**Walking robot hand: product brief**

**Who it is for**
- University robotics groups that study grasping and legged walking with one machine.
- They need a right hand that can leave the bench and walk on its own fingertips, with no cable to it.

**What it must do**
- Five digits and 20 separately driven joints.
- Finger joints bend 80° or more and fingers spread 15° or more each way. The thumb swings 80° or more across the palm.
- Walk on level indoor floors at 0.5 m a minute or more, with at least three fingertips down.
- Run for 12 minutes on a charge, at about 25 W on average.
- Keep its stance when the power is cut.

**Limits**
- 230 mm at most from the wrist face to the longest fingertip.
- Palm no wider than 100 mm.
- 1 kg at most, ready to walk.

**What it must carry**
- The lab's usual single-board computer: 65 x 30 mm, four holes on 58 x 23 mm.
- The lab's usual battery: 14.8 V, 0.45 Ah, 45 x 28 x 24 mm, with an XT30 connector.

**Use and care**
- Dry rooms, dusty floors, students as users.
- One pull by hand cuts all power to the joints.
- It will fall over. Computer and memory card must survive a fall from standing height.
- A digit can be taken off with hand tools and without soldering.

**Business**
- About 10 a year.
- A premium research tool: size and strength come before cost, but there is no money for large tooling.
- The maker is a small precision firm. In its own shop or at suppliers it has casting, moulding, printing, sheet work, welding, metal cutting, gear cutting, grinding, heat treatment, coating and electronics assembly.

## Design

**What a fingertip asks of its joints**

I size for the 1 kg limit. On three tips that is 9.8 / 3 = 3.3 N each. The worst lever is a digit stretched out level. A finger reaches 110 mm from its knuckle, so the knuckle needs 3.3 x 0.110 = 0.36 N m. The middle joint is 57 mm from the tip and needs 0.19 N m, and the thumb's, at 59 mm, hardly more. The thumb's opposition axis can be 111 mm from its tip: 0.37 N m. I rate the knuckles at 0.6 N m, opposition at 0.45, the thumb's spread at 0.4, its end joint at 0.15 and all the others at 0.2, with twice that for seconds.

The finger's spread joint is the exception. A level finger loaded sideways asks 3.3 x 0.105 = 0.35 N m of it, which it has only as a short push. The gait therefore keeps the palm from rolling onto its side, so that a finger's load lies mostly in the plane in which it bends.

**Standing still without power**

The stance must survive a power cut, so each joint either has a brake or can't be driven backwards. Planetary gearing throughout would need three 8:1 stages to reach a few hundred to one. At 6 mm a stage that adds 12 mm to each motor: 24 mm in the first segment, which holds two, and 12 mm in the middle one. With the same length for the gears that turn the corner at each joint, the hand would grow from 208 to 244 mm, over the limit, and still need brakes. Tendons would empty the fingers, but two cords a joint means eight to a digit, and over 110 g of small motors would move behind the wrist, away from the feet.

I choose a worm at every joint: one planetary stage, a spur pair, then a single-start worm. The lead angles are 4.5° and 3.9°. The steeper one locks while friction stays above tan 4.5° x cos 20° = 0.074.

Two cartridge sizes cover all 20 axes. Fourteen small ones have 8 x 19/10 x 23 = 350:1, and six large ones 8 x 26/12 x 29 = 503:1. The large ones drive the four knuckles and the thumb's two root axes. At a friction of 0.10 the small worm is about 42 % efficient, and spur pair and bearings about 87 %. So 0.2 N m takes 0.2 / (43.7 x 0.42 x 0.87) = 12.5 mN m from a gear motor rated at 17 or 23. The knuckle's 0.6 N m takes 28 of 40.

**Inside a cartridge**

At rating, the tooth force is 0.2 N m / 3.45 mm = 58 N in the small wheel and 0.6 / 5.8 = 103 N in the large. A worm can't give way in a fall, so a knock goes straight into the teeth. For the same knock at the tip, the small middle-joint wheel sees about 1.7 times as much force per unit of tooth width and module as the knuckle's. The small wheels are therefore hardened 42CrMo4 and the large ones phosphor bronze. Both are throated, so that two or three teeth bear along lines. The worms are hardened, ground and polished 420 stainless.

Worm thrust goes into hard pads at the shaft's domed ends, and a set screw in the nose sets the float to 0.02 mm. The joint runs on two flanged, shielded ball bearings, which with the cap keep grease in and coarse dust out. Shafts with two flats are pressed into wheel and fork, so they add no play.

**Fitting motors into fingers**

The first segment is 48 mm between axes. Each gear cap ends 8.9 mm from its axis, which leaves 30.2 mm for two 15 mm motors, back to back. In the 30 mm middle segment, a fork of 8.6, a motor of 12.5 and a head of 8.9 fill it exactly. No catalogue motor is that short, so these are built to order. The barrels are 17 mm across with a 12 mm bore, and the knuckles stand 21 mm apart.

**Two axes almost in one place at the knuckle**

With the large head on the knuckle axis, the spread axis would sit at least 7.5 + 4.7 = 12 mm ahead of it. I put that drive in the palm, 16.5 mm back, and carry the motion over by a crank and link that form a parallelogram. The spread axis is then only 5 mm ahead. The crank starts at 115°, so the link pulls at 38° or more to it over the whole range of -10° to 90°. The worst pull is 0.6 / (0.012 x sin 38°) = 81 N. Drive housing and knuckle bracket each stand on two dowels in the frame, which keep the two fixed axes parallel.

The thumb's opposition drive lies across the heel of the palm, and its spread motor rides in the thumb base.

**Making ten a year**

Forty or fifty finger housings of a kind each year don't pay for casting tools. Housings, heads and brackets are turned or milled in 7075, and the palm frame with its wrist wall is milled from one block of 6061. The crank is 42CrMo4, the knuckle block 303 stainless. Covers are sintered PA12, which allows hollow, undercut shells without a mould. Fingertips are pressed NBR under bought rubber-coated finger cots.

**Wires past moving joints**

Each motor has seven terminals. With all controllers in the palm, 21 wires would cross every knuckle. I put the driver circuits beside the motors and run three wires: supply, ground and a one-wire bus. Leads are held on both sides of a joint, so that solder joints don't flex. At the middle joint a 16.8 mm lead arches between clamps 15.9 mm apart.

With every drive at its rating the hand takes 9.4 A, behind a 12 A fuse. All of it passes through the XT30 pair, which is the hard stop.

**The wrist**

The computer doesn't fit in the palm: between the wrist wall and the finger drives there are 29 to 42 mm of length, and the shell narrows to 50 mm at the wrist. It stands upright behind the wrist on a printed carrier, with the sensor board and converter in front of it and the battery strapped under the heel. A guard covers its lower end and the memory card.

**Assembly and service**

The wheel goes into its head through a bearing seat, then the worm is screwed into the throat and the cap closes the case. Cartridges go into housings, shafts join the segments, and each finger is wired and covered before it is set on its dowels and screwed from below. Main board, palm covers and wrist module follow. Each joint is zeroed against a metal stop at low current.

To remove a finger, take off the wrist module, whose battery cradle hides a cover screw, then the palm covers; unplug the finger's feed and undo its screws. The worms lock the thumb once the battery is off, so drive it clear of those screws beforehand, or take it off too. For the thumb the main board comes out too, and a cable tie is cut.

**Check against the brief**

- 20 driven joints: met.
- Travel: met, with 90° of bend, 21° of spread each way and 92° of opposition. Neighbouring fingers must first move aside for some of it.
- Length: met, 208 mm over the fingertip cover. Palm width: met, about 87 mm.
- Mass: met. The specified mass is 0.82 kg; my sum of the pieces with wire is nearer 0.87 kg, so the first hand must be weighed.
- Walking speed: to be tested. A planned 20 mm stride in 1.65 s gives 0.73 m a minute. Its fastest move is 25° in 0.25 s, or 100°/s, and the slowest joints are rated at 143°/s. It never lifts more than two tips, so three stay down.
- Running time: to be tested. The pack holds 14.8 x 0.45 = 6.7 Wh; 12 minutes at 25 W takes 5.
- Stance without power: to be tested, with run-in, greased worms and some vibration.
- Computer, battery and connector: met, with posts on 58 x 23 mm, a cradle 46 x 29 mm inside for the 45 x 28 mm pack, and an XT30. One-pull stop: met, but the worms then keep hold of a trapped finger. A release by hand isn't in the model yet and must be settled with the buyer.
- Fall: to be tested from standing height. The guard must first be extended to the computer's bare upper end, and the teeth's strength in a knock worked out.
- Digit removal: met.
- Dusty floors: not shown. Fine dust passes the shields, and the bushes of knuckle and link are open, so the life test must include dust.
- Cost: not costed.

The weak spots are my own trades. The motors' ratings need proof on samples. If worm friction rises to 0.16, a knuckle or a finger's end joint needs nearly all that its motor is rated for. The bronze teeth would soon wear at a steady 0.6 N m, so that figure is for short pushes. What they bear steadily must be worked out against the 0.36 N m of a level finger, and wear needs a life test. Backlash of 0.8° at the knuckle and 1.2° at each of the next two bends adds up to about 3 mm at a stretched fingertip. Weight is also shared unevenly: a tip that bears 4 N with its middle joint level asks 0.23 N m, above that joint's rating and within its peak only for seconds. I must still work out each tip's load through the stride, and change the gait where a middle joint stays above 0.2 N m.

design.py (build123d, millimetres) builds the pieces and their assembly, and ends with product, the parts list, where each made piece names the folder of its shop programs. Its other words: bodies: what moves as one, the first standing still; joins: how the copies of a body hold; joints: a tree, each at 0 in the pose drawn; stops: copies that meet at the end of a range; loops: pins that close a linkage; couples: gears, screws, belts and cables; order: each copy with the way it comes from, and how far; show: about six seconds of the product at work; slings: cloth or cord fast to two bodies; yearly: how many are made in a year; spec: the ratings, loads, sizes and flows of such a product; drives: what moves each axis; tools: tool points with their payload; balances: it walks, flies, swims or balances; harnesses: wires and cables with their ends, holds and runs, cut to length. Part 1 of 3:

FILE: design.py
"""Walking hand: a right hand of 20 self-locking worm joints that carries its own computer and battery.

Hand frame: x from the wrist to the fingers, y towards the thumb, z out of the back.
Drive frame: the joint's axis is y, the motor lies towards -x, the worm towards +z.
"""
from collections import namedtuple
from functools import cache
from math import acos, asin, atan, copysign, cos, degrees, hypot, pi, radians, sin, sqrt, tan

from build123d import *

CUT, KEEP = Mode.SUBTRACT, Mode.INTERSECT

# Stance: where the wrist is, and the angles of each digit from root to tip
WRIST_AT, HEADING, PITCH, ROLL = (45, -25, 132.4), 145, 33, -4
POSE = {"index": (-2, 20, -21, 22), "middle": (-6, 4, 75, 0), "ring": (0, -19, 8, 22), "little": (38, -9, 61, 28), "thumb": (16, 47, 9, 0)}

# Axes
KNUCKLES = {"index": (89, 31, -9, 7), "middle": (91, 10, -8, 2), "ring": (86, -11, -8, -3), "little": (77, -32, -9, -8)}  # x, y, z, fan
SPREAD_AHEAD, SPREAD_ABOVE = 5, 7
FIRST, MIDDLE, END, METACARPAL, THUMB_END = 48, 30, 27, 35, 29
THUMB_ROOT, THUMB_AHEAD, THUMB_OFFSET = (26, 3.6, -26.8), 24, 19
OPPOSITION_ZERO, THUMB_SPREAD_ZERO = 19.3, 25
# Each axis: working range, N m, deg/s, and the angle of the stop that it is zeroed against
FINGER_AXES = (("knuckle", -10, 90, 0.6, 160, -12), ("spread", -21, 21, 0.2, 143, 23), ("middle bend", -27, 90, 0.2, 160, 91), ("end bend", -27, 90, 0.2, 160, 91))
THUMB_AXES = (("opposition", 0, 92, 0.45, 160, 94), ("spread", -8, 53, 0.4, 143, -10), ("middle bend", -27, 90, 0.2, 160, 91), ("end bend", -27, 90, 0.15, 160, 91))

# What both sizes of drive cartridge share
PRESSURE_ANGLE, SPUR_BACKLASH, BOND_GAP, D_FLAT = 20, 0.03, 0.025, 0.4
FLANK_HEIGHTS, ROOT_RELIEF = [0, 0.8, 1.7, 2.7], 0.15  # modules above a worm wheel's root: where its flanks are set out, and where a gap stops narrowing
SPUR_SHIFT, PINION_ADDENDUM = 0.4, 0.9  # modules: outward on the pinion and inward on its gear; the pinion's tips are short, to keep a land
JOURNAL_PLAY, END_FLOAT, TIP_R, THRUST_PAD, THRUST_SCREW, PAD_TRAVEL = 0.03, 0.02, 8, (2.8, 0.5), (2, 2), 0.15  # the screw sets the worm's end float
SIDE_PLAY, PILOT_HEIGHT, CAP_FLOOR, SEAT_GRIP, SEAT_RUN_OUT = 0.1, 0.7, 0.8, 0.01, 0.5  # seats of bearings and bushes are N7
FLAT_GRIP, ROUND_GRIP, SHAFT_PLAY = 0.02, 0.01, 0.01  # a ground shaft with two flats is pressed into wheel and fork, and slides through its bearings
SHAFT_HEAD, SHAFT_THREAD, SHAFT_LEAD_IN, LEAD_IN, FORK_LEAD_IN = 0.5, 4, 0.15, 0.3, 0.5
MOTOR_PLAY, MOTOR_THREAD, MOTOR_SCREW_FLOOR = 0.05, 3.1, 0.55
PLANETARY_RATIO, WINDING_ENDS, ENCODER_LENGTH = 8, 1.5, 1.5  # a gear motor's one stage, and what lies along it besides that stage and the stator
PIN_ROW, PIN_PITCH, PIN_COUNT, PIN_FIRST, PIN_D, PIN_HOLE, TERMINAL_SLOT = 2.2, 0.9, 7, 3.5, 0.3, 0.5, 1.6  # motor terminals
CORNER_R = 1.6  # round inside corners

Spur = namedtuple("Spur", "teeth shift bore tip_d")


class Cartridge:
    """The sizes of a drive cartridge, and the places along it that follow from them, in the drive's frame."""

    def __init__(c, prefix, **sizes):
        vars(c).update(sizes, prefix=prefix)
        c.lead = pi * c.module
        c.worm_d, c.worm_root_d = c.worm_pitch_d + 2 * c.module, c.worm_pitch_d - 2.5 * c.module
        c.worm_gap, c.throat_r = c.lead / 2 - 2.5 * c.module * tan(radians(PRESSURE_ANGLE)), c.worm_pitch_d / 2 - c.module
        c.tube_z = round(c.worm_z - c.spur_module * (c.pinion_teeth + c.spur_teeth) / 2, 3)
        c.pinion = Spur(c.pinion_teeth, SPUR_SHIFT, c.pinion_bore, c.spur_module * (c.pinion_teeth + 2 * (PINION_ADDENDUM + SPUR_SHIFT)))
        c.spur = Spur(c.spur_teeth, -SPUR_SHIFT, c.spur_bore, c.spur_module * (c.spur_teeth + 2 * (1 - SPUR_SHIFT)))
        c.tube_at, c.worm_at, c.nose_at, c.spur_flat, c.collar_d = (0, c.tube_z), (0, c.worm_z), (0, c.nose_z), D_FLAT * c.spur_bore, 1.4 * c.spur_bore
        c.pilot_x, c.pocket_x, c.seat_x = c.spur_x - SIDE_PLAY, c.spur_x + c.spur_width + SIDE_PLAY, c.thread[1] + 2 * SIDE_PLAY
        c.head_x, c.rear_pad_x, c.front_pad_x = c.pilot_x - PILOT_HEIGHT, c.pilot_x - c.bush[2] - SIDE_PLAY, c.seat_x + c.bush[2] + PAD_TRAVEL
        c.cap_x, c.nose_x = c.rear_pad_x - THRUST_PAD[1] - CAP_FLOOR, c.front_pad_x + THRUST_PAD[1] + THRUST_SCREW[1]
        c.bush_seat, c.bearing_seat, c.cheek = c.bush[1] - SEAT_GRIP, c.bearing[1] - SEAT_GRIP, c.tongue + c.bearing[4] + SIDE_PLAY
        c.shaft_d, c.hub_width = c.bearing[0], 2 * (c.cheek - c.bearing[2]) - 3 * SIDE_PLAY
        c.shaft_flat, c.shaft_head_d, c.board_flat = 0.4 * c.shaft_d, c.shaft_d + 1, c.motor_bore / 2 + 0.7

    def name(c, piece):
        return (c.prefix + piece).capitalize()


# The small cartridge bends and spreads the digits; the large one drives the four knuckles and the thumb's two root axes
SMALL = Cartridge("", module=0.3, worm_pitch_d=3.8, worm_z=5.35, thread=(-2.4, 1.6), wheel_teeth=23, wheel_d=7.8, wheel_width=3, hub_d=5, backlash=0.04,
                  spur_module=0.3, pinion_teeth=10, spur_teeth=19, spur_width=1.4, pinion_bore=1.5, spur_bore=2, spur_x=-5.9,
                  bush=(1.5, 3, 1.5), bearing=(4, 8, 3, 9.2, 0.6), pivot_screw=(1.6, 3, 4.5),  # MF84ZZ
                  flange_x=-4.7, tongue=4.4, tongue_r=4.7, belly=4.7, shoulder=4.6, nose_r=3.6, nose_z=5.5, flat=7, cheek_r=3.6, fork_depth=8.6,
                  tube_d=17, motor_bore=12, motor_boss=3, motor_screw_r=4.8, planetary_length=6)
LARGE = Cartridge("root ", module=0.4, worm_pitch_d=5.8, worm_z=8.7, thread=(-3.5, 3), wheel_teeth=29, wheel_d=12.8, wheel_width=4.5, hub_d=6.5, backlash=0.05,
                  spur_module=0.3, pinion_teeth=12, spur_teeth=26, spur_width=2.2, pinion_bore=2, spur_bore=3, spur_x=-9.6,
                  bush=(2, 3.5, 2), bearing=(5, 13, 4, 15, 1), pivot_screw=(2, 3, 6),  # F695ZZ
                  flange_x=-7.6, tongue=5.6, tongue_r=7.5, belly=6.5, shoulder=7.1, nose_r=4.8, nose_z=9, flat=8.5, cheek_r=4.3, fork_depth=10.5,
                  tube_d=16.4, motor_bore=14, motor_boss=4, motor_screw_r=5.6, planetary_length=7)
STATORS = {"Short motor": (SMALL, 8, 3.5), "Medium motor": (SMALL, 8, 6), "Long motor": (LARGE, 10, 8)}  # across and long
MOTORS = {name: (c, c.planetary_length + stack + WINDING_ENDS + ENCODER_LENGTH) for name, (c, _, stack) in STATORS.items()}
SHORT_MOTOR, MEDIUM_MOTOR, LONG_MOTOR = (length for _, length in MOTORS.values())

# Supply: what a drive takes at its rated torque and speed; each is limited to 1 A
PACK_VOLTS, SHORT_AMPS, LONG_AMPS, MODULE_AMPS = 14.8, 0.3, 0.8, 0.4
FINGER_AMPS, THUMB_AMPS = LONG_AMPS + 3 * SHORT_AMPS, LONG_AMPS + 2 * SHORT_AMPS
OUTLET_AMPS = 4 * [FINGER_AMPS] + [LONG_AMPS, THUMB_AMPS, MODULE_AMPS]

# Housings: round ones for the small cartridge, and eared ones for the large
TUBE_D, TUBE_Z, TUBE_AT, CAP_X = SMALL.tube_d, SMALL.tube_z, SMALL.tube_at, SMALL.cap_x
SCREW_CIRCLE, SCREW_ANGLES, SCREW_DEPTH, BORE_RUN_OUT = 7.25, (44, 136, 270), 5, 0.3
FOOT_Z, FLANGE_TOP, EAR_THICK, EAR_BEVEL, FRONT_SCREW, EAR_SCREW, FRONT_THREAD = 11, 10.6, 2.4, 4.2, (6.5, 9.1), (6.5, -4.5), 4.2
FOOT_SCREWS, FOOT_DOWELS, HEEL_FOOT_SCREWS = [(-19.8, 5.7), (-24, -5.7)], [(-19.8, -5.7), (-24, 5.7)], [(-17.6, -5.7), (-24, 5.7)]
FORK_D, FORK_RING, STOP_HEEL, STOP_PIN = 20, 1.5, 4.6, (7.8, 5.1)  # the metacarpal's fork is turned larger than its barrel
LUG_NECK, LUG_GAP = -1.2, 7.9  # the underside of the thumb base's lugs, and the floor between them
RING_SEAM, FIRST_SEAMS, MIDDLE_SEAMS, METACARPAL_SEAMS = (0.5, 0.1), (16, 20, 28, 32), (11, 14), (15, 18)  # width and depth, and where they lie
VENT_D, VENT_BACK, VENT_ANGLES = 1, 2.5, (225, 315)
SINK_FLAT = 6.6
DRIVER_BOARD, BOARD_FILM, FILM_SLOT = (12.3, 9, 0.8), 0.2, 1.2
SINK_WIDTH, SINK_HEIGHT, SINK_FINS, LONG_SINK, SHORT_SINK = 9.6, 3.2, 5, 22, 8
TAB_X, TAB_HOLE, TAB_END, TAB_WIDTH, TAB_THICK = 12.5, 17.5, 21, 8, 3  # inside the pad

# Knuckle linkage: a parallelogram from the crank in the palm to the knuckle block
CRANK_BACK, CRANK_UP, CRANK_R, CRANK_ANGLE = 16.5, 5, 12, 115
LINK_LENGTH, LINK_THICK, LINK_EYE, LINK_BOW, LINK_PIN, PIN_LENGTH = sqrt(CRANK_BACK ** 2 + CRANK_UP ** 2), 3, 5.2, 2.5, 2, 16
TIGHT_PIN, PIN_PLAY = 2.02, 0.03  # oversize dowels are pressed into the reamed holes of crank and block; bushes are reamed to run on their pins
LINK_BUSH, KNUCKLE_BUSH = (TIGHT_PIN + PIN_PLAY, 3.5, LINK_THICK), (LINK_PIN + PIN_PLAY, 4, 2.5, 6, 0.6)
SET_SCREW = (1.6, 2)
CRANK_TAIL, TAIL_WIDTH, TAIL_HOLE, TAIL_HOLE_D = -11.8, 6, (-9.9, 0), 2
BLOCK_WIDTH, BLOCK_THROAT, BLOCK_BACK = 9, 8.2, 12.2
BRACKET_INSIDE, BRACKET_OUTSIDE, KNUCKLE_PIN = 5.2, 7.1, 14
BRACKET_TAIL, BRACKET_FLOOR, BRIDGE, KEY_HOLE, RAIL_INSIDE, RAIL_TOP = 22, -2.6, (-8.1, -4), 1.2, 5.3, -3.2
BRACKET_LUG, BRACKET_THREAD, LUG_STEP, LUG_STEP_Z = -18.5, 3.6, 0.4, -2.1  # a lug stiffens each rail, and bridges its screw's blind thread
BRACKET_SCREW, BRACKET_DOWEL, DOWEL, DOWEL_SLIP = (-16, 6.9), (-20.2, 6.9), (2, 5), 2.03  # m6 dowels are tight in the frame; housing and bracket slip over them
LEAD_CLAMP, LEAD_GRIP, CLAMP_FOOT, CLAMP_SCREWS = (-13.4, -6), (-12.3, 9.5, -0.8), 1, [(-11.6, -4.4), (-7.8, -4.4)]

# Palm frame and main board
FRAME_BOTTOM, FRAME_TOP, FRAME_EDGE, HEEL_TOP, HEEL_END, SCREW_FLOOR, NOSE_GROOVE = -19, -15, 9.8, -11.5, 37, 1.3, 10
WRIST_FACE, WRIST_WALL, WRIST_WIDTH, WRIST_TOP, WRIST_THREAD, WRIST_SCREWS = -6, 7, 28, 7, 7, [(-2, -10), (-2, 10)]
TIE_HOLE, TIE_BRIDGE, TIE_PITCH = 3, (12.5, -12), 5  # a cable tie holds the thumb's feed under the heel
MAIN_BOARD, MAIN_CORNER, MAIN_AT, MAIN_HOLES = (29, 38, 1), 4, (17, 0, -8), [(-10.5, 0), (1, 15.5), (10.8, -14)]

# Covers; rows are x, y0, y1, z0, z1, fullness and, on the palm, fullness underneath and the swell of the ball of the thumb
COVER_PLAY, COVER_HALF, COVER_FULL, HOOD_X = 0.15, 9.5, 2.9, 0.5
CLAMP_WIDTH, CLAMP_BORE, SLEEVE_BORE, CLAMP_FLARE = 1.4, 1.3, 2, 0.35  # the covers' halves grip bare and sleeved leads in bell-mouthed bores
CLAMP_BEHIND, CLAMP_AHEAD, CLAMP_Y, ROOT_CLAMP, SHROUD_CLAMP = 9.3, 6.6, 8.1, (7, 9.5), 9.1  # on both sides of a middle joint, and behind a digit's first board
CLAMP_RISE = 10  # both bores rise towards a middle joint, so that its lead stays arched one way over the whole travel
PALM_WALL, LINER_WALL, SEAM_Y, UNDER_SEAM_Y, SEAM_GAP = 1.8, 1.1, -17, -8, 0.3
PALM_ROWS = [(4, -27, 23, -29, 11, 4, 4, 0), (15, -33, 28, -35, 12, 4, 4.5, 11), (26, -36, 33, -36, 12, 4, 5, 7), (37, -39.5, 37, -35, 12, 4, 4.5, 2), (48, -41.5, 39, -27.5, 12, 4, 5.5, 1),
             (59, -43, 41, -24, 11, 4, 7.5, 1), (70, -44, 42, -23.5, 10, 4.5, 8.5, 1), (81, -44, 42, -23.5, 8, 4.5, 8.5, 1), (92, -44, 42, -23.5, 6, 4.5, 8.5, 1)]
COVER_SCREWS = [(10, 9), (41.5, -15), (56, -17), (73.6, -1.2), (76.8, 19.6)]  # under the palm
NOTCHES = {"index": 32, "middle": 30.3, "ring": 30.3, "little": 32}  # how far behind its knuckle each ends
STRAP_BEVEL, STRAP_BEVEL_Y = [(69, -21.3), (75, -23.6)], (11, 29)  # under the palm, where the thumb's shroud comes to lie
BACK_RIB, BACK_RIB_FOOT, BACK_RIB_TOP = (41.5, 44.5, -34, -4), 3.8, 9.4
PAD_D, SOCK_WALL, TIE_X, TIE_WIDTH = 17, 1, 14, 1.4
CUFF_R, CUFF_Y, LONG_CUFF, SHORT_CUFF = 11.9, 0.3, 27, 9
CUFF_TIE_X, KNOT_D, KNOT_ANGLES = {LONG_CUFF: -18, SHORT_CUFF: -7}, 2.4, (140, 148)

# Wrist module
PLATE_THICK, PLATE_WIDTH, POST_D = 5, 30, 5.5
COMPUTER, COMPUTER_HOLES, COMPUTER_AT = (30, 65, 1.4), (23, 58), (-41, 0, -14)  # Raspberry Pi Zero outline and holes
SENSOR, SENSOR_HOLES, SENSOR_AT = (25.4, 22.9, 1.6), (20.3, 17.8), (-13, 0, -1)
CONVERTER, CONVERTER_AT = (22, 17, 1.2), (-30, 0, -22)
RECEIVER, RECEIVER_AT = (4, 10, 20), (-41, 0, 6)
BATTERY, BATTERY_AT, CRADLE_WALL, CRADLE_PLAY, STRAP_WIDTH = (28, 45, 24), (-4, 3, -49.5), 1.5, 0.5, 10
GUARD_WALL, WEB_THICK = 1.6, 3
BALANCE_PLUG, BALANCE_AT, BALANCE_WAY = (14.8, 5.7, 7.8), (-28, 23, -33), (-0.8, 0, -0.6)  # JST XH housing, five ways at 2.5
XT30, XT30_AT, XT30_WAY, PLUG_LENGTH, SOCKET_LENGTH = (10.2, 5.2), (-27, 24, -7), (-0.55, -0.25, 0.8), 12, 21  # XT30 housing


def polar(radius, angle, centre=(0, 0)):
    return centre[0] + radius * cos(radians(angle)), centre[1] + radius * sin(radians(angle))


def across(axis, at=0):
    """The sketch plane square to an axis; its coordinates are (y, z), (x, z) or (x, y)."""
    return {"x": Plane.YZ.offset(at), "y": Plane.XZ.offset(-at), "z": Plane.XY.offset(at)}[axis]


def prism(axis, sketch, start, end, mode=Mode.ADD):
    """Extrudes a sketch along an axis, between two coordinates."""
    way = {"x": (1, 0, 0), "y": (0, 1, 0), "z": (0, 0, 1)}[axis]
    extrude(across(axis, min(start, end)) * sketch, abs(end - start), dir=way, mode=mode)


def discs(d, *centres):
    with BuildSketch() as sketch, Locations(*centres or [(0, 0)]):
        Circle(d / 2)
    return sketch.sketch


def window(u0, u1, v0, v1, radius=0):
    with BuildSketch() as sketch, Locations(((u0 + u1) / 2, (v0 + v1) / 2)):
        RectangleRounded(u1 - u0, v1 - v0, radius) if radius else Rectangle(u1 - u0, v1 - v0)
    return sketch.sketch


def centred(width, height, radius=0, at=(0, 0)):
    return window(at[0] - width / 2, at[0] + width / 2, at[1] - height / 2, at[1] + height / 2, radius)


def slot(a, b, width):
    with BuildSketch() as sketch:
        SlotCenterPoint(((a[0] + b[0]) / 2, (a[1] + b[1]) / 2), b, width)
    return sketch.sketch


def outline(*corners):
    """A polygon; a third number rounds that corner."""
    points = [c[:2] for c in corners]
    clockwise = sum(a[0] * b[1] - a[1] * b[0] for a, b in zip(points, points[1:] + points[:1])) < 0
    with BuildSketch() as sketch:
        Polygon(*points[::-1] if clockwise else points, align=None)
        for u, v, radius in (c for c in corners if len(c) == 3):
            fillet(sketch.vertices().sort_by_distance((u, v, 0))[0], radius)
    return sketch.sketch


def turned(*profile, mode=Mode.ADD):
    """Revolves (diameter, z) corners about z."""
    revolve(Plane.XZ * outline(*[(d / 2, *rest) for d, *rest in profile]), Axis.Z, mode=mode)


def mirrored(u, v):
    return [(-u, v), (u, v)]


def blended(sketch, radius, *near):
    """Rounds the corners of a sketch that lie nearest to the points."""
    with BuildSketch() as blend:
        add(sketch)
        fillet([blend.vertices().sort_by_distance((u, v, 0))[0] for u, v in near], radius)
    return blend.sketch


def lead_in(axis, d, centre, mouth, inward, size=LEAD_IN):
    """Chamfers the mouth of a bore; inward is the way that the bore runs along the axis."""
    start, end = (across(axis, mouth + inward * depth).from_local_coords(centre) for depth in (0, 2 * size))
    add(Solid.make_cone(d / 2 + size, d / 2 - size, 2 * size, Plane(start, z_dir=end - start)), mode=CUT)


def fork_mouth(c, tips, inward):
    """The lead-in between two cheeks, whose tips lie across the sketch's first axis."""
    half = [(tips - inward, c.cheek + FORK_LEAD_IN + 1), (tips + inward * (FORK_LEAD_IN + 1), c.cheek - 1)]
    return outline(*half, *[(u, -v) for u, v in half[::-1]])


def keyed(c, round_by=-SHAFT_PLAY - ROUND_GRIP, flats_by=0):
    """The section of a joint shaft's hole, or of the shaft: round, with flats towards +x and -x."""
    return discs(c.shaft_d + round_by) & centred(2 * c.shaft_flat + flats_by, 2 * c.shaft_d)


def d_cut(bore, play=0):
    """The section of a spur gear's seat: round, with one flat towards +x."""
    return discs(bore - play) & window(-bore, D_FLAT * bore - play, -bore, bore)


def involute(module, teeth, shift, backlash, tip_d):
    """A gear's outline, with a tooth on +x."""
    pitch_r, alpha = module * teeth / 2, radians(PRESSURE_ANGLE)
    base_r, root_r, tip_r = pitch_r * cos(alpha), pitch_r - (1.25 - shift) * module, tip_d / 2
    foot_r, thick = max(base_r, root_r + module / 10), module * (pi / 2 + 2 * shift * tan(alpha)) - backlash
    half = lambda r: degrees(thick / (2 * pitch_r) + tan(alpha) - alpha - tan(acos(base_r / r)) + acos(base_r / r))
    with BuildSketch() as sketch:
        with BuildLine():
            for middle in (k * 360 / teeth for k in range(teeth)):
                for side in (-1, 1):
                    flank = [polar(r, middle + side * half(r)) for r in (foot_r, (2 * foot_r + tip_r) / 3, tip_r)]
                    Line(polar(root_r, middle + side * half(foot_r)), flank[0])
                    ThreePointArc(*flank)
                Line(polar(tip_r, middle - half(tip_r)), polar(tip_r, middle + half(tip_r)))
                Line(polar(root_r, middle + half(foot_r)), polar(root_r, middle + 360 / teeth - half(foot_r)))
        make_face()
    return sketch.sketch


def oval(y0, y1, z0, z1, fullness, under=0, swell=0):
    """A section between an ellipse (fullness 2) and a rounded square (6), swelling towards +y at its underside."""
    points = []
    for turn in range(-90, 270, 15):
        c, s = polar(1, turn)
        n = under if under and s < 0 else fullness
        u, v = polar((abs(c) ** n + abs(s) ** n) ** (-1 / n), turn)
        points.append(((y0 + y1 + (y1 - y0) * u) / 2 + swell * (1 + u) ** 2 * (1 - v) / 8, (z0 + z1 + (z1 - z0) * v) / 2))
    with BuildSketch() as sketch:
        make_face([Edge.make_spline([Vector(p) for p in points], periodic=True, parameters=list(range(len(points) + 1)))])
    return sketch.sketch


def skin(rows, wall=0, mode=Mode.ADD):
    """Lofts rows along x; with a wall, the room inside them."""
    padded = [[2 * a - b for a, b in zip(rows[0], rows[1])], *rows, [2 * a - b for a, b in zip(rows[-1], rows[-2])]]
    halfway = [[(9 * (b + c) - a - d) / 16 for a, b, c, d in zip(*padded[k:k + 4])] for k in range(len(rows) - 1)]
    rows = [r for pair in zip(rows, halfway) for r in pair] + [rows[-1]]
    return loft([across("x", x) * oval(y0 + wall, y1 - wall, z0 + wall, z1 - wall, *form) for x, y0, y1, z0, z1, *form in rows], mode=mode)


# ---- The drive cartridge, in two sizes

HEAD_SCREWS, SPREAD_SCREWS = ([polar(SCREW_CIRCLE, angle + turn, TUBE_AT) for angle in SCREW_ANGLES] for turn in (0, -90))
FRONT_SCREWS, EAR_SCREWS = {SMALL: HEAD_SCREWS, LARGE: mirrored(*FRONT_SCREW)}, {SMALL: [], LARGE: mirrored(*EAR_SCREW)}  # ear screws come from behind, clear of the fork
THRUST_SEAT, PILOT_PLAY, BUSH_LEAD_IN = THRUST_PAD[0] + 0.1, 0.04, LEAD_IN / 3


def motor_screws(c):
    return mirrored(c.motor_screw_r, c.tube_z)


def motor_holes(c):
    return [polar(c.motor_screw_r, angle) for angle in range(0, 360, 90)]


def flange(c):
    if c is SMALL:
        return discs(c.tube_d, c.tube_at) & centred(2 * c.flat, 2 * c.tube_d)
    plate = window(-c.tube_d / 2, c.tube_d / 2, -c.belly, FLANGE_TOP, 1.5) + discs(2 * c.nose_r, c.nose_at)
    return blended(plate, CORNER_R, *mirrored(c.nose_r, FLANGE_TOP))


def gear_pocket(c, play=0):
    """Round pinion and spur gear."""
    low, high = (gear.tip_d / 2 + 0.2 - play / 2 for gear in (c.pinion, c.spur))
    slant = degrees(asin((high - low) / (c.worm_z - c.tube_z)))
    sides = [[polar(r, angle, at) for r, at in ((low, c.tube_at), (high, c.worm_at))] for angle in (-slant, 180 + slant)]
    with BuildSketch() as pocket:
        with BuildLine():
            for side in sides:
                Line(*side)
            for (right, left), z in zip(zip(*sides), (c.tube_z - low, c.worm_z + high)):
                ThreePointArc(right, (0, z), left)
        make_face()
    return pocket.sketch


def gear_head(c):
    """A closed case: the wheel goes in through a bearing's seat, and the two shielded bearings and the cap shut the grease in."""
    crown, brow, r = c.nose_z + c.nose_r, c.nose_z + 1.5, c.tongue_r
    half = [(c.tongue, -r), (c.tongue, c.shoulder), (c.nose_r, c.nose_z)]
    section = blended(outline(*half, *[(-y, z) for y, z in half[::-1]]) + discs(2 * c.nose_r, c.nose_at), CORNER_R, *mirrored(c.nose_r, c.nose_z))
    side_view = outline((c.flange_x, -c.belly), (-4.3, -c.belly), (-2, -r), (r, -r, r), (r, 1, CORNER_R), (c.nose_x, 2.5), (c.nose_x, brow),
                        (c.nose_x - 1.6 * (crown + 0.5 - brow), crown + 0.5), (c.flange_x, crown + 0.5))
    with BuildPart() as head:
        prism("x", section, c.flange_x, c.nose_x)
        prism("y", side_view, -c.flat, c.flat, KEEP)
        prism("x", flange(c), c.head_x, c.flange_x)
        prism("x", gear_pocket(c), c.head_x, c.pocket_x, CUT)
        prism("x", discs(c.worm_d + 0.4, c.worm_at), c.pocket_x, c.seat_x, CUT)  # worm
        prism("x", discs(c.bush_seat, c.worm_at), c.seat_x, c.seat_x + c.bush[2], CUT)
        prism("x", discs(c.bush[1] - 0.1, c.worm_at), c.seat_x, c.seat_x + c.bush[2] + SEAT_RUN_OUT, CUT)
        prism("x", discs(THRUST_SEAT, c.worm_at), c.seat_x, c.front_pad_x + THRUST_PAD[1] + PAD_TRAVEL, CUT)
        prism("x", discs(THRUST_SCREW[0], c.worm_at), c.seat_x, c.nose_x, CUT)
        lead_in("x", c.bush_seat, c.worm_at, c.seat_x, 1, BUSH_LEAD_IN)
        prism("y", discs(c.bearing_seat), -c.flat, c.flat, CUT)
        for side in (-1, 1):
            lead_in("y", c.bearing_seat, (0, 0), side * c.tongue, -side)
        prism("x", discs(1.7, *FRONT_SCREWS[c]), c.head_x, c.flange_x, CUT)
        for at in EAR_SCREWS[c]:
            prism("x", discs(1.6, at), c.head_x, c.flange_x, CUT)
    return head.part


def gear_cap(c):
    """Carries the motor and the worm's rear bush and thrust pad; its pilot enters the head's gear pocket."""
    with BuildPart() as cap:
        prism("x", flange(c), c.cap_x, c.head_x)
        prism("x", gear_pocket(c, PILOT_PLAY), c.head_x, c.pilot_x)
        chamfer(cap.edges().group_by(Axis.X)[-1], LEAD_IN)
        prism("x", discs(c.bush_seat, c.worm_at), c.pilot_x - c.bush[2], c.pilot_x, CUT)
        prism("x", discs(c.bush[1] - 0.1, c.worm_at), c.pilot_x - c.bush[2] - SEAT_RUN_OUT, c.pilot_x, CUT)
        prism("x", discs(THRUST_SEAT, c.worm_at), c.cap_x + CAP_FLOOR, c.pilot_x, CUT)
        lead_in("x", c.bush_seat, c.worm_at, c.pilot_x, -1, BUSH_LEAD_IN)
        prism("x", discs(c.motor_boss, c.tube_at) + discs(1.7, *FRONT_SCREWS[c], *EAR_SCREWS[c], *motor_screws(c)), c.cap_x, c.pilot_x, CUT)
        prism("x", discs(3.2, *motor_screws(c)), c.cap_x + MOTOR_SCREW_FLOOR, c.pilot_x, CUT)
        lead_in("x", c.motor_boss, c.tube_at, c.cap_x, 1)
    return cap.part


def make_thrust_pad():
    """Hard and ground; a domed end of the worm turns on its face, at z = 0, so that the bushes take no thrust"""
    with BuildPart() as pad:
        prism("z", discs(THRUST_PAD[0]), 0, THRUST_PAD[1])
    return pad.part


def worm_ends(c):
    """For the rear and the front end, corners from the axis to the journal: a shallow cone, rounded to a dome, and a lead-in."""
    d, slope, ends = c.bush[0] - JOURNAL_PLAY, radians(3), []
    for tip, inward in ((c.rear_pad_x + END_FLOAT, 1), (c.front_pad_x, -1)):
        apex = tip - inward * TIP_R * (1 / cos(slope) - 1)
        ends.append([(0, apex, TIP_R), (d - LEAD_IN, apex + inward * (d - LEAD_IN) / 2 * tan(slope)), (d, tip + inward * LEAD_IN)])
    return ends


def worm_profile(c):
    """Corners between the two ends."""
    (start, end), journal, seat, collar_x = c.thread, c.bush[0] - JOURNAL_PLAY, c.spur_bore - BOND_GAP, c.spur_x + c.spur_width
    return [(journal, c.spur_x), (seat, c.spur_x), (seat, collar_x), (c.collar_d, collar_x), (c.collar_d, start), (c.worm_d, start), (c.worm_d, end), (journal, end)]


def worm(c):
    """Single start, right hand, under 5 degrees of lead: it locks itself. Hardened and polished"""
    rear, front = worm_ends(c)
    side, root, rise = [(d / 2, *rest) for d, *rest in rear + worm_profile(c) + front[::-1]], c.worm_root_d / 2, 2.5 * c.module
    section = outline(*side, *[(-r, z) for r, z in side[-2:0:-1]]) & window(0, c.worm_d, c.cap_x, c.nose_x)
    flare = c.worm_gap / 2 + rise * tan(radians(PRESSURE_ANGLE))
    gap = outline((root, -c.worm_gap / 2), (root + rise, -flare), (root + rise, flare), (root, c.worm_gap / 2))
    groove = sweep(Plane.XZ * gap, Helix(c.lead, c.lead, c.worm_pitch_d / 2), is_frenet=True)
    with BuildPart() as screw_gear:
        revolve(Plane.XZ * section, Axis.Z)
        prism("z", window(c.spur_flat - BOND_GAP, c.worm_d, -c.worm_d, c.worm_d), c.spur_x, c.spur_x + c.spur_width, CUT)
        for turn in range(-4, 3):
            add(Pos(0, 0, turn * c.lead) * groove, mode=CUT)
    return screw_gear.part


def tooth_gap(c, z):
    """What the worm's thread sweeps out of the wheel as the two turn together, with backlash and tip clearance: the gap on +x, at z from the wheel's middle."""
    pitch_r, crest, slope = c.module * c.wheel_teeth / 2, c.worm_d / 2 + c.module / 4, tan(radians(PRESSURE_ANGLE))
    root_r = c.worm_z - sqrt(crest ** 2 - z ** 2)

    def swept(r, side, turn):
        up, along = polar(r, turn)
        half_thread = c.lead / 4 + c.backlash / 2 - slope * (hypot(z, c.worm_z - up) - c.worm_pitch_d / 2)
        return turn + degrees((half_thread + side * c.module / 2 * atan(z / (c.worm_z - up)) - along) / pitch_r)

    def flank_point(height, side):
        r = root_r + max(height, ROOT_RELIEF) * c.module
        engaged = degrees(acos(root_r / r))
        return Vector(*polar(root_r + height * c.module, side * max(swept(r, side, engaged * k / 40) for k in range(-40, 41))))

    with BuildSketch() as gap:
        flanks = [Edge.make_spline([flank_point(height, side) for height in FLANK_HEIGHTS], parameters=FLANK_HEIGHTS) for side in (-1, 1)]
        make_face(flanks + [Edge.make_line(flanks[0] @ end, flanks[1] @ end) for end in (0, 1)])
    return Pos(0, 0, z) * gap.sketch


def worm_wheel(c):
    """Throated: tips, flanks and roots wrap the worm, and two or three teeth bear on it along lines. Hardened steel in the small cartridge, bronze in the large"""
    gap = loft([tooth_gap(c, (c.wheel_width / 2 + SIDE_PLAY) * k / 2) for k in range(-2, 3)])
    blank = window(0, c.wheel_d / 2, -c.wheel_width / 2, c.wheel_width / 2) - discs(2 * c.throat_r, (c.worm_z, 0))
    with BuildPart() as wheel:
        revolve(Plane.XZ * blank, Axis.Z)
        Cylinder(c.hub_d / 2, c.hub_width)
        with PolarLocations(0, c.wheel_teeth, 180 / c.wheel_teeth - 90):
            add(gap, mode=CUT)
        prism("z", keyed(c), -c.hub_width, c.hub_width, CUT)  # the steel wheel's bore is broached soft and not wire-cut hard
    return wheel.part


def spur_gear(c, teeth, shift, bore, tip_d):
    """The pinion on the motor or the gear on the worm, keyed by a flat and bonded"""
    with BuildPart() as gear:
        prism("z", involute(c.spur_module, teeth, shift, SPUR_BACKLASH, tip_d) - d_cut(bore), 0, c.spur_width)
    return gear.part


def joint_shaft(c):
    tip_d, neck = 2 * (c.shaft_flat - SHAFT_LEAD_IN), c.flat - SHAFT_HEAD
    with BuildPart() as shaft:
        prism("z", keyed(c, -SHAFT_PLAY, FLAT_GRIP), -c.flat, neck)
        prism("z", discs(c.shaft_head_d), neck, c.flat)
        prism("z", discs(c.pivot_screw[0]), -c.flat, SHAFT_THREAD - c.flat, CUT)
        turned((tip_d, -c.flat), (tip_d + 2, -c.flat), (tip_d + 2, 1 - c.flat), mode=CUT)  # the lead-in starts inside the flats
    return shaft.part


def make_gear_head():
    return gear_head(SMALL)


def make_root_gear_head():
    return gear_head(LARGE)


def make_gear_cap():
    return gear_cap(SMALL)


def make_root_gear_cap():
    return gear_cap(LARGE)


def make_worm():
    return worm(SMALL)


def make_root_worm():
    return worm(LARGE)


def make_worm_wheel():
    return worm_wheel(SMALL)


def make_root_worm_wheel():
    return worm_wheel(LARGE)


def make_pinion():
    return spur_gear(SMALL, *SMALL.pinion)


def make_root_pinion():
    return spur_gear(LARGE, *LARGE.pinion)


def make_spur_gear():
    return spur_gear(SMALL, *SMALL.spur)


def make_root_spur_gear():
    return spur_gear(LARGE, *LARGE.spur)


def make_joint_shaft():
    return joint_shaft(SMALL)


def make_root_joint_shaft():
    return joint_shaft(LARGE)


# ---- Finger segments

def vents(end):
    """Planes on a barrel's axis, each facing out through one vent."""
    return [Plane((end - VENT_BACK, 0, TUBE_Z), z_dir=(0, *polar(1, angle))) for angle in VENT_ANGLES]


def add_barrel(start, end, motor_from, seams):
    """A round housing, bored for the motor, with the driver board's flat, two vents and three tapped holes at its front."""
    prism("x", discs(TUBE_D, TUBE_AT), start, end)
    prism("x", discs(SMALL.motor_bore, TUBE_AT), motor_from - BORE_RUN_OUT, end, CUT)
    lead_in("x", SMALL.motor_bore, TUBE_AT, end, -1, BUSH_LEAD_IN)
    for x in seams:
        prism("x", discs(TUBE_D + 1, TUBE_AT) - discs(TUBE_D - 2 * RING_SEAM[1], TUBE_AT), x - RING_SEAM[0] / 2, x + RING_SEAM[0] / 2, CUT)
    prism("x", window(SMALL.board_flat, TUBE_D, -TUBE_D, TUBE_D), motor_from, end, CUT)
    prism("x", discs(1.6, *HEAD_SCREWS), end - SCREW_DEPTH, end, CUT)
    for vent in vents(end):
        extrude(vent * discs(VENT_D), TUBE_D, mode=CUT)


def cut_terminal_slot(start, end, z, side=1):
    prism("y", slot((start, z), (end, z), TERMINAL_SLOT), side * 3, side * TUBE_D, CUT)


def cut_sink_flat(start, end):
    prism("z", window(start, end, -TUBE_D, TUBE_D), TUBE_Z + SINK_FLAT, TUBE_D, CUT)


def cut_pivot(c, side=1):
    prism("y", keyed(c), -TUBE_D, TUBE_D, CUT)
    prism("y", discs(c.shaft_head_d + 0.2), side * (c.flat - SHAFT_HEAD), side * TUBE_D, CUT)


def fork_waste(c, *edge):
    """What is cut from the root of a round housing to leave two keyed cheeks; edge goes on from their round end, along the underside and back over the top."""
    with BuildPart() as cheeks:
        prism("y", outline((-c.cheek_r, -c.cheek_r, c.cheek_r - 0.1), (2, -c.cheek_r), *edge), -c.flat, c.flat)
        prism("x", centred(2 * c.cheek, 2 * TUBE_D), c.fork_depth - CORNER_R, c.fork_depth)
        prism("z", window(-TUBE_D, c.fork_depth, -c.cheek, c.cheek, CORNER_R) + fork_mouth(c, -c.cheek_r, 1), -TUBE_D, TUBE_D, CUT)
        cut_pivot(c)
    with BuildPart() as waste:
        prism("x", centred(1.5 * TUBE_D, 1.5 * TUBE_D), -2 * c.cheek_r, c.fork_depth)
        add(cheeks.part, mode=CUT)
    return waste.part


def make_first_housing():
    """Two motors back to back: the spread drive, turned a quarter turn, and the middle bend's."""
    start, end = -CAP_X, FIRST + CAP_X
    with BuildPart() as housing:
        add_barrel(start, end, start, FIRST_SEAMS)
        lead_in("x", SMALL.motor_bore, TUBE_AT, start, 1, BUSH_LEAD_IN)
        prism("x", discs(1.6, *SPREAD_SCREWS), start, start + SCREW_DEPTH, CUT)
        cut_terminal_slot(end - MEDIUM_MOTOR + PIN_FIRST - 0.5, FIRST, TUBE_Z - PIN_ROW)
        cut_terminal_slot(0, start + MEDIUM_MOTOR - PIN_FIRST + 0.5, TUBE_Z + PIN_ROW)
        cut_sink_flat(end - LONG_SINK, end)
    return housing.part


def make_middle_housing():
    """The lower edges of its cheeks are the middle bend's stop."""
    c, end = SMALL, MIDDLE + CAP_X
    waste = fork_waste(c, (c.fork_depth, -5.3), (c.fork_depth, 7.6), (-c.cheek_r, 2.3, c.cheek_r))
    with BuildPart() as housing:
        add_barrel(-c.cheek_r, end, c.fork_depth, MIDDLE_SEAMS)
        add(waste, mode=CUT)
        cut_terminal_slot(end - SHORT_MOTOR + PIN_FIRST - 0.5, MIDDLE, TUBE_Z - PIN_ROW)
        cut_sink_flat(end - SHORT_SINK, MIDDLE)
    return housing.part


QUARTER_TURN, STOP_PIN_AT = Pos(0, TUBE_Z, TUBE_Z) * Rot(90, 0, 0), (STOP_PIN[0], TUBE_Z - STOP_PIN[1])


def make_metacarpal_housing():
    """The thumb's first free segment: its fork stands a quarter turn from its head, and carries the spread's stop pin."""
    c, end = LARGE, METACARPAL + CAP_X
    waste = QUARTER_TURN * fork_waste(c, (c.fork_depth, -5.6), (c.fork_depth, 7.6), (6, 7.6, 3), (-c.cheek_r, 2.8, c.cheek_r - 0.1))
    with BuildPart() as housing:
        prism("x", discs(FORK_D, TUBE_AT) & centred(FORK_D + 1, 2 * c.flat, at=TUBE_AT), -c.cheek_r, c.fork_depth + FORK_RING)
        add_barrel(-c.cheek_r, end, c.fork_depth - CORNER_R, METACARPAL_SEAMS)
        add(waste, mode=CUT)
        cut_terminal_slot(end - MEDIUM_MOTOR + PIN_FIRST - 0.5, METACARPAL, TUBE_Z - PIN_ROW)
        prism("z", discs(LINK_PIN, STOP_PIN_AT), -TUBE_D, TUBE_D, CUT)
    return housing.part


def make_end_link():
    c, r, low, high = SMALL, SMALL.cheek_r, TUBE_Z - TAB_THICK / 2, TUBE_Z + TAB_THICK / 2
    with BuildPart() as link:
        prism("y", outline((-r, -r, r - 0.1), (3.6, -r, 2.6), (4.7, -STOP_HEEL), (6, -STOP_HEEL), (TAB_X - 1, low, 3), (TAB_END, low), (TAB_END, high), (TAB_X - 1, high, 3), (c.fork_depth, r), (-r, r, r - 0.1)), -c.flat, c.flat)
        half = [(-2 * r, c.flat), (c.fork_depth, c.flat), (TAB_X - 1, TAB_WIDTH / 2, CORNER_R), (TAB_END + 1, TAB_WIDTH / 2)]
        prism("z", outline(*half, *[(x, -y, *rest) for x, y, *rest in half[::-1]]), -c.flat, c.flat, KEEP)
        prism("z", window(-TUBE_D, c.fork_depth, -c.cheek, c.cheek, CORNER_R) + fork_mouth(c, -r, 1) + discs(2, (TAB_HOLE, 0)), -c.flat, c.flat, CUT)
        cut_pivot(c)
    return link.part


def sink_section():
    """Corners of the ribbed strip on the back of a segment."""
    fin, web = 1, 1.4
    step = (SINK_WIDTH - fin) / (SINK_FINS - 1)
    grooves = [(y + dy, z) for y in (fin - SINK_WIDTH / 2 + k * step for k in range(SINK_FINS - 1)) for dy, z in ((0, SINK_HEIGHT), (0, web), (step - fin, web), (step - fin, SINK_HEIGHT))]
    return [(-SINK_WIDTH / 2, 0), (-SINK_WIDTH / 2, SINK_HEIGHT), *grooves, (SINK_WIDTH / 2, SINK_HEIGHT), (SINK_WIDTH / 2, 0)]


def heat_sink(length):
    with BuildPart() as sink:
        prism("x", outline(*sink_section()), -length, 0)
    return sink.part


def make_long_heat_sink():
    return heat_sink(LONG_SINK)


def make_short_heat_sink():
    return heat_sink(SHORT_SINK)


# ---- Knuckles, thumb base and palm

CRANK_PIN = polar(CRANK_R, CRANK_ANGLE)
CRANK_BRIDGE, LINK_SLOT_X, PAD_BELOW = CRANK_PIN[0] - LINK_EYE / 2 - 0.3, CRANK_PIN[0] + LINK_EYE / 2 + 0.2, FOOT_Z - CRANK_UP
EAR_X, HOUSING_REAR, BARREL_AT = LARGE.cap_x - EAR_THICK, LARGE.cap_x - LONG_MOTOR, (THUMB_OFFSET - LARGE.tube_z, 0)
BRACKET_SCREWS, BRACKET_DOWELS = ([(x, -y), (x, y)] for x, y in (BRACKET_SCREW, BRACKET_DOWEL))


def make_knuckle_block():
    """About the knuckle's axis: a fork for the spread drive's head, slotted at the back for the link."""
    c, x, z = SMALL, SPREAD_AHEAD, SPREAD_ABOVE + TUBE_Z
    front, back = x + c.cheek_r, x - BLOCK_BACK
    with BuildPart() as block:
        side_view = outline((front, z - c.flat), (front, z + c.flat), (back, z + c.flat, 3), (back, 5, 3), (-1.2, -2.2, 2.2), (2.2, -2.2, 2), (2.2, z - c.flat))
        prism("y", side_view - window(x - BLOCK_THROAT, TUBE_D, z - c.cheek, z + c.cheek, CORNER_R) - Pos(0, z) * fork_mouth(c, front, -1), -BLOCK_WIDTH / 2, BLOCK_WIDTH / 2)
        prism("z", window(-TUBE_D, front, -BLOCK_WIDTH / 2, BLOCK_WIDTH / 2, 4), -TUBE_D, TUBE_D, KEEP)
        prism("z", window(-TUBE_D, LINK_SLOT_X, -LINK_THICK / 2 - 0.15, LINK_THICK / 2 + 0.15), -TUBE_D, TUBE_D, CUT)
        prism("z", Pos(x, 0) * keyed(c), z - c.flat, z + c.flat, CUT)
        prism("z", discs(c.shaft_head_d + 0.2, (x, 0)), z + c.flat - SHAFT_HEAD, TUBE_D, CUT)
        prism("y", discs(LINK_PIN, (0, 0), CRANK_PIN), -c.flat, c.flat, CUT)
        prism("x", discs(SET_SCREW[0]), back, 0, CUT)  # a set screw holds the knuckle's pin
    return block.part

def make_crank():
    """A fork over the palm drive's head; its arms bow forward to clear the head's flange, and its tail stops on the housing's ears."""
    c, r, (u, v), stop = LARGE, LARGE.cheek_r, CRANK_PIN, radians(FINGER_AXES[0][-1])
    heel = (c.belly + CRANK_TAIL * sin(stop)) / cos(stop)
    half = [(TUBE_D, c.flat), (CRANK_BRIDGE - 1, c.flat), (CRANK_TAIL, TAIL_WIDTH / 2, 2)]
    with BuildPart() as crank:
        arm = outline((-r, -r, r - 0.1), (r, -r, r - 0.1), (r, 5.5, 6), (u + 1.3, v + 2.2, 3), (CRANK_TAIL, v + 2.2), (CRANK_TAIL, heel), (u - 4.3, heel, 3), (-1.6, 7.4, 2.6), (-r, 1, 3))
        prism("y", arm - discs(LINK_PIN, CRANK_PIN), -c.flat, c.flat)
        prism("z", outline(*half, *[(x, -y, *rest) for x, y, *rest in half[::-1]]) - discs(TAIL_HOLE_D, TAIL_HOLE), -TUBE_D, TUBE_D, KEEP)
        prism("z", window(CRANK_BRIDGE, TUBE_D, -c.cheek, c.cheek), -TUBE_D, TUBE_D, CUT)
        prism("x", Rot(0, 0, 90) * fork_mouth(c, -r, 1), -c.flat, c.flat, CUT)
        cut_pivot(c, -1)
    return crank.part


LINK_EYES = (0, 0), (LINK_LENGTH, 0)


def link_outline():
    """Bowed over the palm drive's head."""
    with BuildSketch() as sketch:
        SlotArc(Edge.make_three_point_arc(LINK_EYES[0], (LINK_LENGTH / 2, -LINK_BOW), LINK_EYES[1]), LINK_THICK)
        add(discs(LINK_EYE, *LINK_EYES))
    return sketch.sketch


def make_knuckle_link():
    with BuildPart() as link:
        prism("z", link_outline() - discs(LINK_BUSH[1] - SEAT_GRIP, *LINK_EYES), -LINK_THICK / 2, LINK_THICK / 2)
    return link.part


def make_knuckle_bracket():
    """About the knuckle's axis: two cheeks for its bushes, on dowelled rails that flank the palm drive's worm."""
    c, eye, (rear, front), lug = LARGE, 3.4, BRIDGE, BRACKET_LUG
    with BuildPart() as bracket:
        side_view = outline((-BRACKET_TAIL, -PAD_BELOW), (front, -PAD_BELOW), (eye, -2.3, eye), (eye, eye, eye), (-1.8, eye, eye), (-5.3, 0, 3), (lug, 0, 0.5), (lug, RAIL_TOP, CORNER_R), (-BRACKET_TAIL, RAIL_TOP))
        prism("y", side_view - discs(KNUCKLE_BUSH[1] - SEAT_GRIP), -c.flat, c.flat)
        prism("z", window(-2 * BRACKET_TAIL, rear, -RAIL_INSIDE, RAIL_INSIDE, CORNER_R) + window(front, TUBE_D, -BRACKET_INSIDE, BRACKET_INSIDE, CORNER_R), -TUBE_D, TUBE_D, CUT)
        prism("z", window(-BRACKET_TAIL, TUBE_D, -BRACKET_INSIDE, BRACKET_INSIDE), BRACKET_FLOOR, TUBE_D, CUT)
        prism("z", window(-2 * BRACKET_TAIL, rear, -c.cheek, c.cheek, CORNER_R), RAIL_TOP, TUBE_D, CUT)
        for side in (-1, 1):
            prism("z", centred(TUBE_D, 4, CORNER_R, (LEAD_CLAMP[1] + TUBE_D / 2, side * (BRACKET_OUTSIDE + 2))), -TUBE_D, TUBE_D, CUT)  # the next finger passes here
            lead_in("y", KNUCKLE_BUSH[1] - SEAT_GRIP, (0, 0), side * BRACKET_INSIDE, side)
        prism("y", window(-2 * BRACKET_TAIL, LEAD_CLAMP[0], LUG_STEP_Z, TUBE_D, CORNER_R), -c.flat, LUG_STEP - c.flat, CUT)  # the next finger's lead clamp lies here
        prism("z", discs(2, *BRACKET_SCREWS), -PAD_BELOW, BRACKET_THREAD - PAD_BELOW, CUT)
        prism("z", discs(DOWEL_SLIP, *BRACKET_DOWELS), -TUBE_D, TUBE_D, CUT)
        prism("x", discs(KEY_HOLE, (0, CRANK_UP - c.worm_z)), rear, front, CUT)  # a key reaches the thrust screw here
        prism("y", discs(1.6, *CLAMP_SCREWS), c.flat - 4, c.flat, CUT)
    return bracket.part


def cut_bell_mouth(place, bore):
    """A bore along the place's x that grips a lead at its waist."""
    width, waist, mouth = CLAMP_WIDTH, bore / 2, bore / 2 + CLAMP_FLARE
    with BuildSketch() as half:
        with BuildLine():
            ThreePointArc((-width / 2, mouth), (0, waist), (width / 2, mouth))
            Polyline((width / 2, mouth), (width, mouth), (width, 0), (-width, 0), (-width, mouth), (-width / 2, mouth))
        make_face()
    revolve(place * half.sketch, Axis.X.located(place), mode=CUT)


def make_lead_clamp():
    """Two screws draw it against the bracket's side, and squeeze the knuckle's lead in its groove."""
    (rear, front), (x, y, z), side, wall = LEAD_CLAMP, LEAD_GRIP, LARGE.flat, SLEEVE_BORE / 2 + 0.8
    with BuildPart() as clamp:
        prism("y", window(rear, front, 0.1 - PAD_BELOW, z - SLEEVE_BORE / 2 - CLAMP_FLARE, 0.8), side, side + CLAMP_FOOT)
        prism("x", discs(2 * wall, (y, z)) & window(side, TUBE_D, -TUBE_D, TUBE_D), rear, 2 * x - rear)
        prism("x", slot((side - 1, z), (y, z), SLEEVE_BORE), rear, front, CUT)
        fillet(clamp.edges(Select.LAST).filter_by(Plane.YZ).filter_by(lambda edge: edge.distance_to((edge.center().X, y, z)) < SLEEVE_BORE / 2 + 0.01), 0.3)
        prism("y", discs(1.8, *CLAMP_SCREWS), side, TUBE_D, CUT)
    return clamp.part


def add_eared_housing(foot_screws):
    """In the drive's frame: holds a long motor, and stands on its foot on the worm's side"""
    c, half, top = LARGE, LARGE.tube_d / 2, LARGE.tube_z - LARGE.board_flat
    prism("x", outline((-half, FOOT_Z), (-half, top + EAR_BEVEL), *mirrored(half - EAR_BEVEL, top), (half, top + EAR_BEVEL), (half, FOOT_Z)), HOUSING_REAR, c.cap_x)
    prism("x", window(-half, half, -c.belly, c.tube_z, 1.5), EAR_X, c.cap_x)
    prism("x", discs(c.motor_bore, c.tube_at) + discs(1.7, *EAR_SCREWS[c]), HOUSING_REAR, c.cap_x, CUT)
    lead_in("x", c.motor_bore, c.tube_at, c.cap_x, -1)
    prism("x", discs(1.6, *FRONT_SCREWS[c]), c.cap_x - FRONT_THREAD, c.cap_x, CUT)
    prism("z", discs(2, *foot_screws), c.tube_z, FOOT_Z, CUT)


def make_palm_housing():
    """Two dowels set it square to its knuckle's bracket; the driver board lies opposite the foot"""
    with BuildPart() as housing:
        add_eared_housing(FOOT_SCREWS)
        prism("z", discs(DOWEL_SLIP, *FOOT_DOWELS), LARGE.tube_z, FOOT_Z, CUT)
        prism("z", slot((HOUSING_REAR + PIN_FIRST - 0.5, -PIN_ROW), (0, -PIN_ROW), TERMINAL_SLOT), -LARGE.tube_d, 0, CUT)
    return housing.part


def make_heel_housing():
    """Its foot fits a channel of the frame; the driver board lies on one side"""
    with BuildPart() as housing:
        add_eared_housing(HEEL_FOOT_SCREWS)
        prism("x", window(-LARGE.tube_d, -LARGE.board_flat, -LARGE.tube_d, LARGE.tube_d), HOUSING_REAR, HOUSING_REAR + SHORT_MOTOR + 0.2, CUT)
        cut_terminal_slot(HOUSING_REAR + PIN_FIRST - 0.5, 0, LARGE.tube_z + PIN_ROW, -1)
    return housing.part


BASE_FRONT_SCREWS, BASE_EAR_SCREWS = ([(THUMB_OFFSET - z, y) for y, z in screws[LARGE]] for screws in (FRONT_SCREWS, EAR_SCREWS))


def make_thumb_base():
    """About the opposition axis: two keyed lugs, and the barrel of the thumb's spread motor beside them, which is the opposition's stop."""
    c, centre, (middle, _), half, r = LARGE, BARREL_AT, BARREL_AT, LARGE.tube_d / 2, LARGE.cheek_r
    end, ears, rear = (THUMB_AHEAD + x for x in (c.cap_x, EAR_X, HOUSING_REAR))
    ledge = outline(centre, (middle + half, 0), (middle + half, c.board_flat - EAR_BEVEL), (middle + half - EAR_BEVEL, c.board_flat), (middle, c.board_flat))
    barrel = (discs(c.tube_d, centre) + ledge) & window(0, 2 * middle, -half - 1, c.board_flat)
    lug = discs(2 * r) + window(0, middle, LUG_NECK, r)
    with BuildPart() as base:
        prism("x", blended(barrel + lug, CORNER_R, (r, LUG_NECK), (middle - half, LUG_NECK), (middle - half + 1, r)) - keyed(c), -c.flat, c.flat)
        prism("z", window(-c.cheek, c.cheek, -TUBE_D, LUG_GAP) + Rot(0, 0, 90) * fork_mouth(c, -r, 1), -TUBE_D, TUBE_D, CUT)
        prism("x", window(THUMB_OFFSET - FLANGE_TOP, THUMB_OFFSET + c.belly, -half, half, 1.5), ears, end)
        prism("x", discs(c.motor_bore, centre) + discs(1.7, *BASE_EAR_SCREWS), -c.flat, end, CUT)
        lead_in("x", c.motor_bore, centre, end, -1)
        prism("x", discs(1.6, *BASE_FRONT_SCREWS), ears - 0.8, end, CUT)
        prism("x", discs(c.shaft_head_d + 0.2), -c.flat, SHAFT_HEAD - c.flat, CUT)
        prism("z", slot((rear + PIN_FIRST - 0.5, middle + PIN_ROW), (THUMB_AHEAD, middle + PIN_ROW), TERMINAL_SLOT), 3, TUBE_D, CUT)
    return base.part


def knuckle_point(name, x, y):
    """A point of the palm's plan, given along and across a finger from its knuckle."""
    u, v, _, fan = KNUCKLES[name]
    return polar(y, fan + 90, polar(x, fan, (u, v)))


def pad_holes(name, in_foot, in_bracket):
    return [knuckle_point(name, x - CRANK_BACK, -y) for x, y in in_foot] + [knuckle_point(name, x, y) for x, y in in_bracket]


PAD_SCREWS, PAD_DOWELS = ({name: pad_holes(name, *holes) for name in KNUCKLES} for holes in ((FOOT_SCREWS, BRACKET_SCREWS), (FOOT_DOWELS, BRACKET_DOWELS)))
HEEL_SCREWS = [(THUMB_ROOT[0] - y, THUMB_ROOT[1] + x) for x, y in HEEL_FOOT_SCREWS]
HEEL_SEAT, HEEL_WIDTH = THUMB_ROOT[2] + FOOT_Z, LARGE.tube_d + 0.05
BOARD_SCREWS = [(MAIN_AT[0] + x, MAIN_AT[1] + y) for x, y in MAIN_HOLES]
TIE_HOLES = [polar(TIE_PITCH / 2, angle, TIE_BRIDGE) for angle in (0, 180)]
# The axes of the gear heads' noses, which lie in grooves of the frame
FINGER_GROOVES = [[(*knuckle_point(name, x, 0), z + CRANK_UP - LARGE.nose_z) for x in (0, LARGE.cap_x - CRANK_BACK)] for name, (_, _, z, _) in KNUCKLES.items()]
HEEL_GROOVE = [(THUMB_ROOT[0], THUMB_ROOT[1] + x, THUMB_ROOT[2] + LARGE.nose_z) for x in (LARGE.nose_x - 2, LARGE.cap_x)]


def make_palm_frame():
    """A plate with a dowelled pad for each finger, a seat under its heel for the thumb's drive, and the wrist wall"""
    wall_end, half, pad_rear = WRIST_FACE + WRIST_WALL, WRIST_WIDTH / 2, HOUSING_REAR - CRANK_BACK
    front = [(*knuckle_point(name, -8, y), 2) for name, ys in zip(reversed(KNUCKLES), ((-FRAME_EDGE, 8), (-8, 8), (-8, 8), (-8, FRAME_EDGE))) for y in ys]
    plan = outline((WRIST_FACE, -half, 2), (wall_end, -half, 3), (8, -19, 3), (16, -24, 3), (HEEL_END - 3, -24, 3), (*knuckle_point("little", pad_rear + 5, -FRAME_EDGE), 2), *front,
                   (*knuckle_point("index", pad_rear + 2, FRAME_EDGE - 1), 3), (HEEL_END - 3, 19, 3), (8, 19, 3), (wall_end, half, 3), (WRIST_FACE, half, 2))
    with BuildPart() as frame:
        prism("z", plan, FRAME_BOTTOM, FRAME_TOP)
        prism("z", plan & outline((WRIST_FACE, -30), (HEEL_END - 8.5, -30), (HEEL_END - 6.5, -15.5, CORNER_R), (HEEL_END, -15.5), (HEEL_END, 19), (WRIST_FACE, 19)), FRAME_TOP, HEEL_TOP)
        prism("z", plan & window(WRIST_FACE, wall_end, -50, 50), HEEL_TOP, WRIST_TOP)
        prism("z", discs(4.5, *BOARD_SCREWS), HEEL_TOP, MAIN_AT[2])
        high_pad = outline(*[knuckle_point(name, x, y) for name, x, y in (("ring", pad_rear - 3, -8.2), ("ring", 0, -10.4), ("middle", 0, 9.3), ("middle", pad_rear - 8, 8))])
        prism("z", high_pad & plan, FRAME_BOTTOM, KNUCKLES["middle"][2] - PAD_BELOW)
        for name, (_, _, z, _) in KNUCKLES.items():
            prism("z", discs(2.2, *PAD_SCREWS[name]) + discs(DOWEL[0], *PAD_DOWELS[name]), FRAME_BOTTOM, 0, CUT)
            prism("z", discs(4.2, *PAD_SCREWS[name]), FRAME_BOTTOM, z - PAD_BELOW - SCREW_FLOOR, CUT)
        prism("z", centred(HEEL_WIDTH, 80, at=(THUMB_ROOT[0], 0)), FRAME_BOTTOM, HEEL_SEAT, CUT)
        for start, end in FINGER_GROOVES + [HEEL_GROOVE]:
            along = Plane(start, x_dir=Vector(end) - Vector(start), z_dir=(0, 0, 1))
            length = (Vector(end) - Vector(start)).length
            revolve(along * (slot((0, 0), (length, 0), NOSE_GROOVE) & window(-length, 2 * length, 0, length)), Axis(start, along.x_dir), mode=CUT)
        prism("z", discs(2.2, *HEEL_SCREWS) + discs(2, *COVER_SCREWS) + discs(TIE_HOLE, *TIE_HOLES), FRAME_BOTTOM, 0, CUT)
        prism("z", discs(2, *BOARD_SCREWS), MAIN_AT[2] - SCREW_DEPTH, 0, CUT)
        prism("z", discs(4.2, *HEEL_SCREWS), HEEL_SEAT + SCREW_FLOOR, 0, CUT)
        prism("z", discs(3, *WRIST_SCREWS), WRIST_TOP - WRIST_THREAD, WRIST_TOP, CUT)
    return frame.part


# ---- Circuit boards

def motor_pins(rear=0, way=1):
    """Where a motor's terminals pass through its driver board."""
    return [(rear + way * (PIN_FIRST + k * PIN_PITCH), way * PIN_ROW) for k in range(PIN_COUNT)]


MOTOR_GAP = FIRST + 2 * CAP_X - 2 * MEDIUM_MOTOR
TWIN_LENGTH = DRIVER_BOARD[0] + SHORT_MOTOR + MOTOR_GAP


def make_driver_board():
    length, width, thick = DRIVER_BOARD
    with BuildPart() as board:
        prism("z", centred(length, width) - discs(PIN_HOLE, *motor_pins(-SHORT_MOTOR / 2)), 0, thick)
    return board.part


def make_twin_driver_board():
    _, width, thick = DRIVER_BOARD
    with BuildPart() as board:
        prism("z", centred(TWIN_LENGTH, width) - discs(PIN_HOLE, *motor_pins(MOTOR_GAP / 2), *motor_pins(-MOTOR_GAP / 2, -1)), 0, thick)
    return board.part


def make_board_insulator():
    """Film with adhesive on both faces: holds a driver circuit on its housing's flat, and keeps its copper off the metal"""
    pins = motor_pins(-SHORT_MOTOR / 2)
    with BuildPart() as film:
        prism("z", centred(*DRIVER_BOARD[:2]) - slot(pins[0], pins[-1], FILM_SLOT), -BOARD_FILM, 0)
    return film.part


def board_corners(length, width, cut=0):
    """A board's outline; cut takes off the corner that lies next to the little finger's drive."""
    x, y = length / 2, width / 2
    return [(-x, -y), *([(x - cut, -y), (x, cut - y)] if cut else [(x, -y)]), (x, y), (-x, y)]


def make_main_board():
    length, width, thick = MAIN_BOARD
    with BuildPart() as board:
        prism("z", outline(*board_corners(length, width, MAIN_CORNER)) - discs(2.2, *MAIN_HOLES), 0, thick)
    return board.part


# ---- Covers

def row(x, half=COVER_HALF, high=9.6, fullness=COVER_FULL, out=0.6):
    """A row of a segment's cover; out widens it on the wires' side."""
    return x, -half, half + out, TUBE_Z - high, TUBE_Z + high, fullness
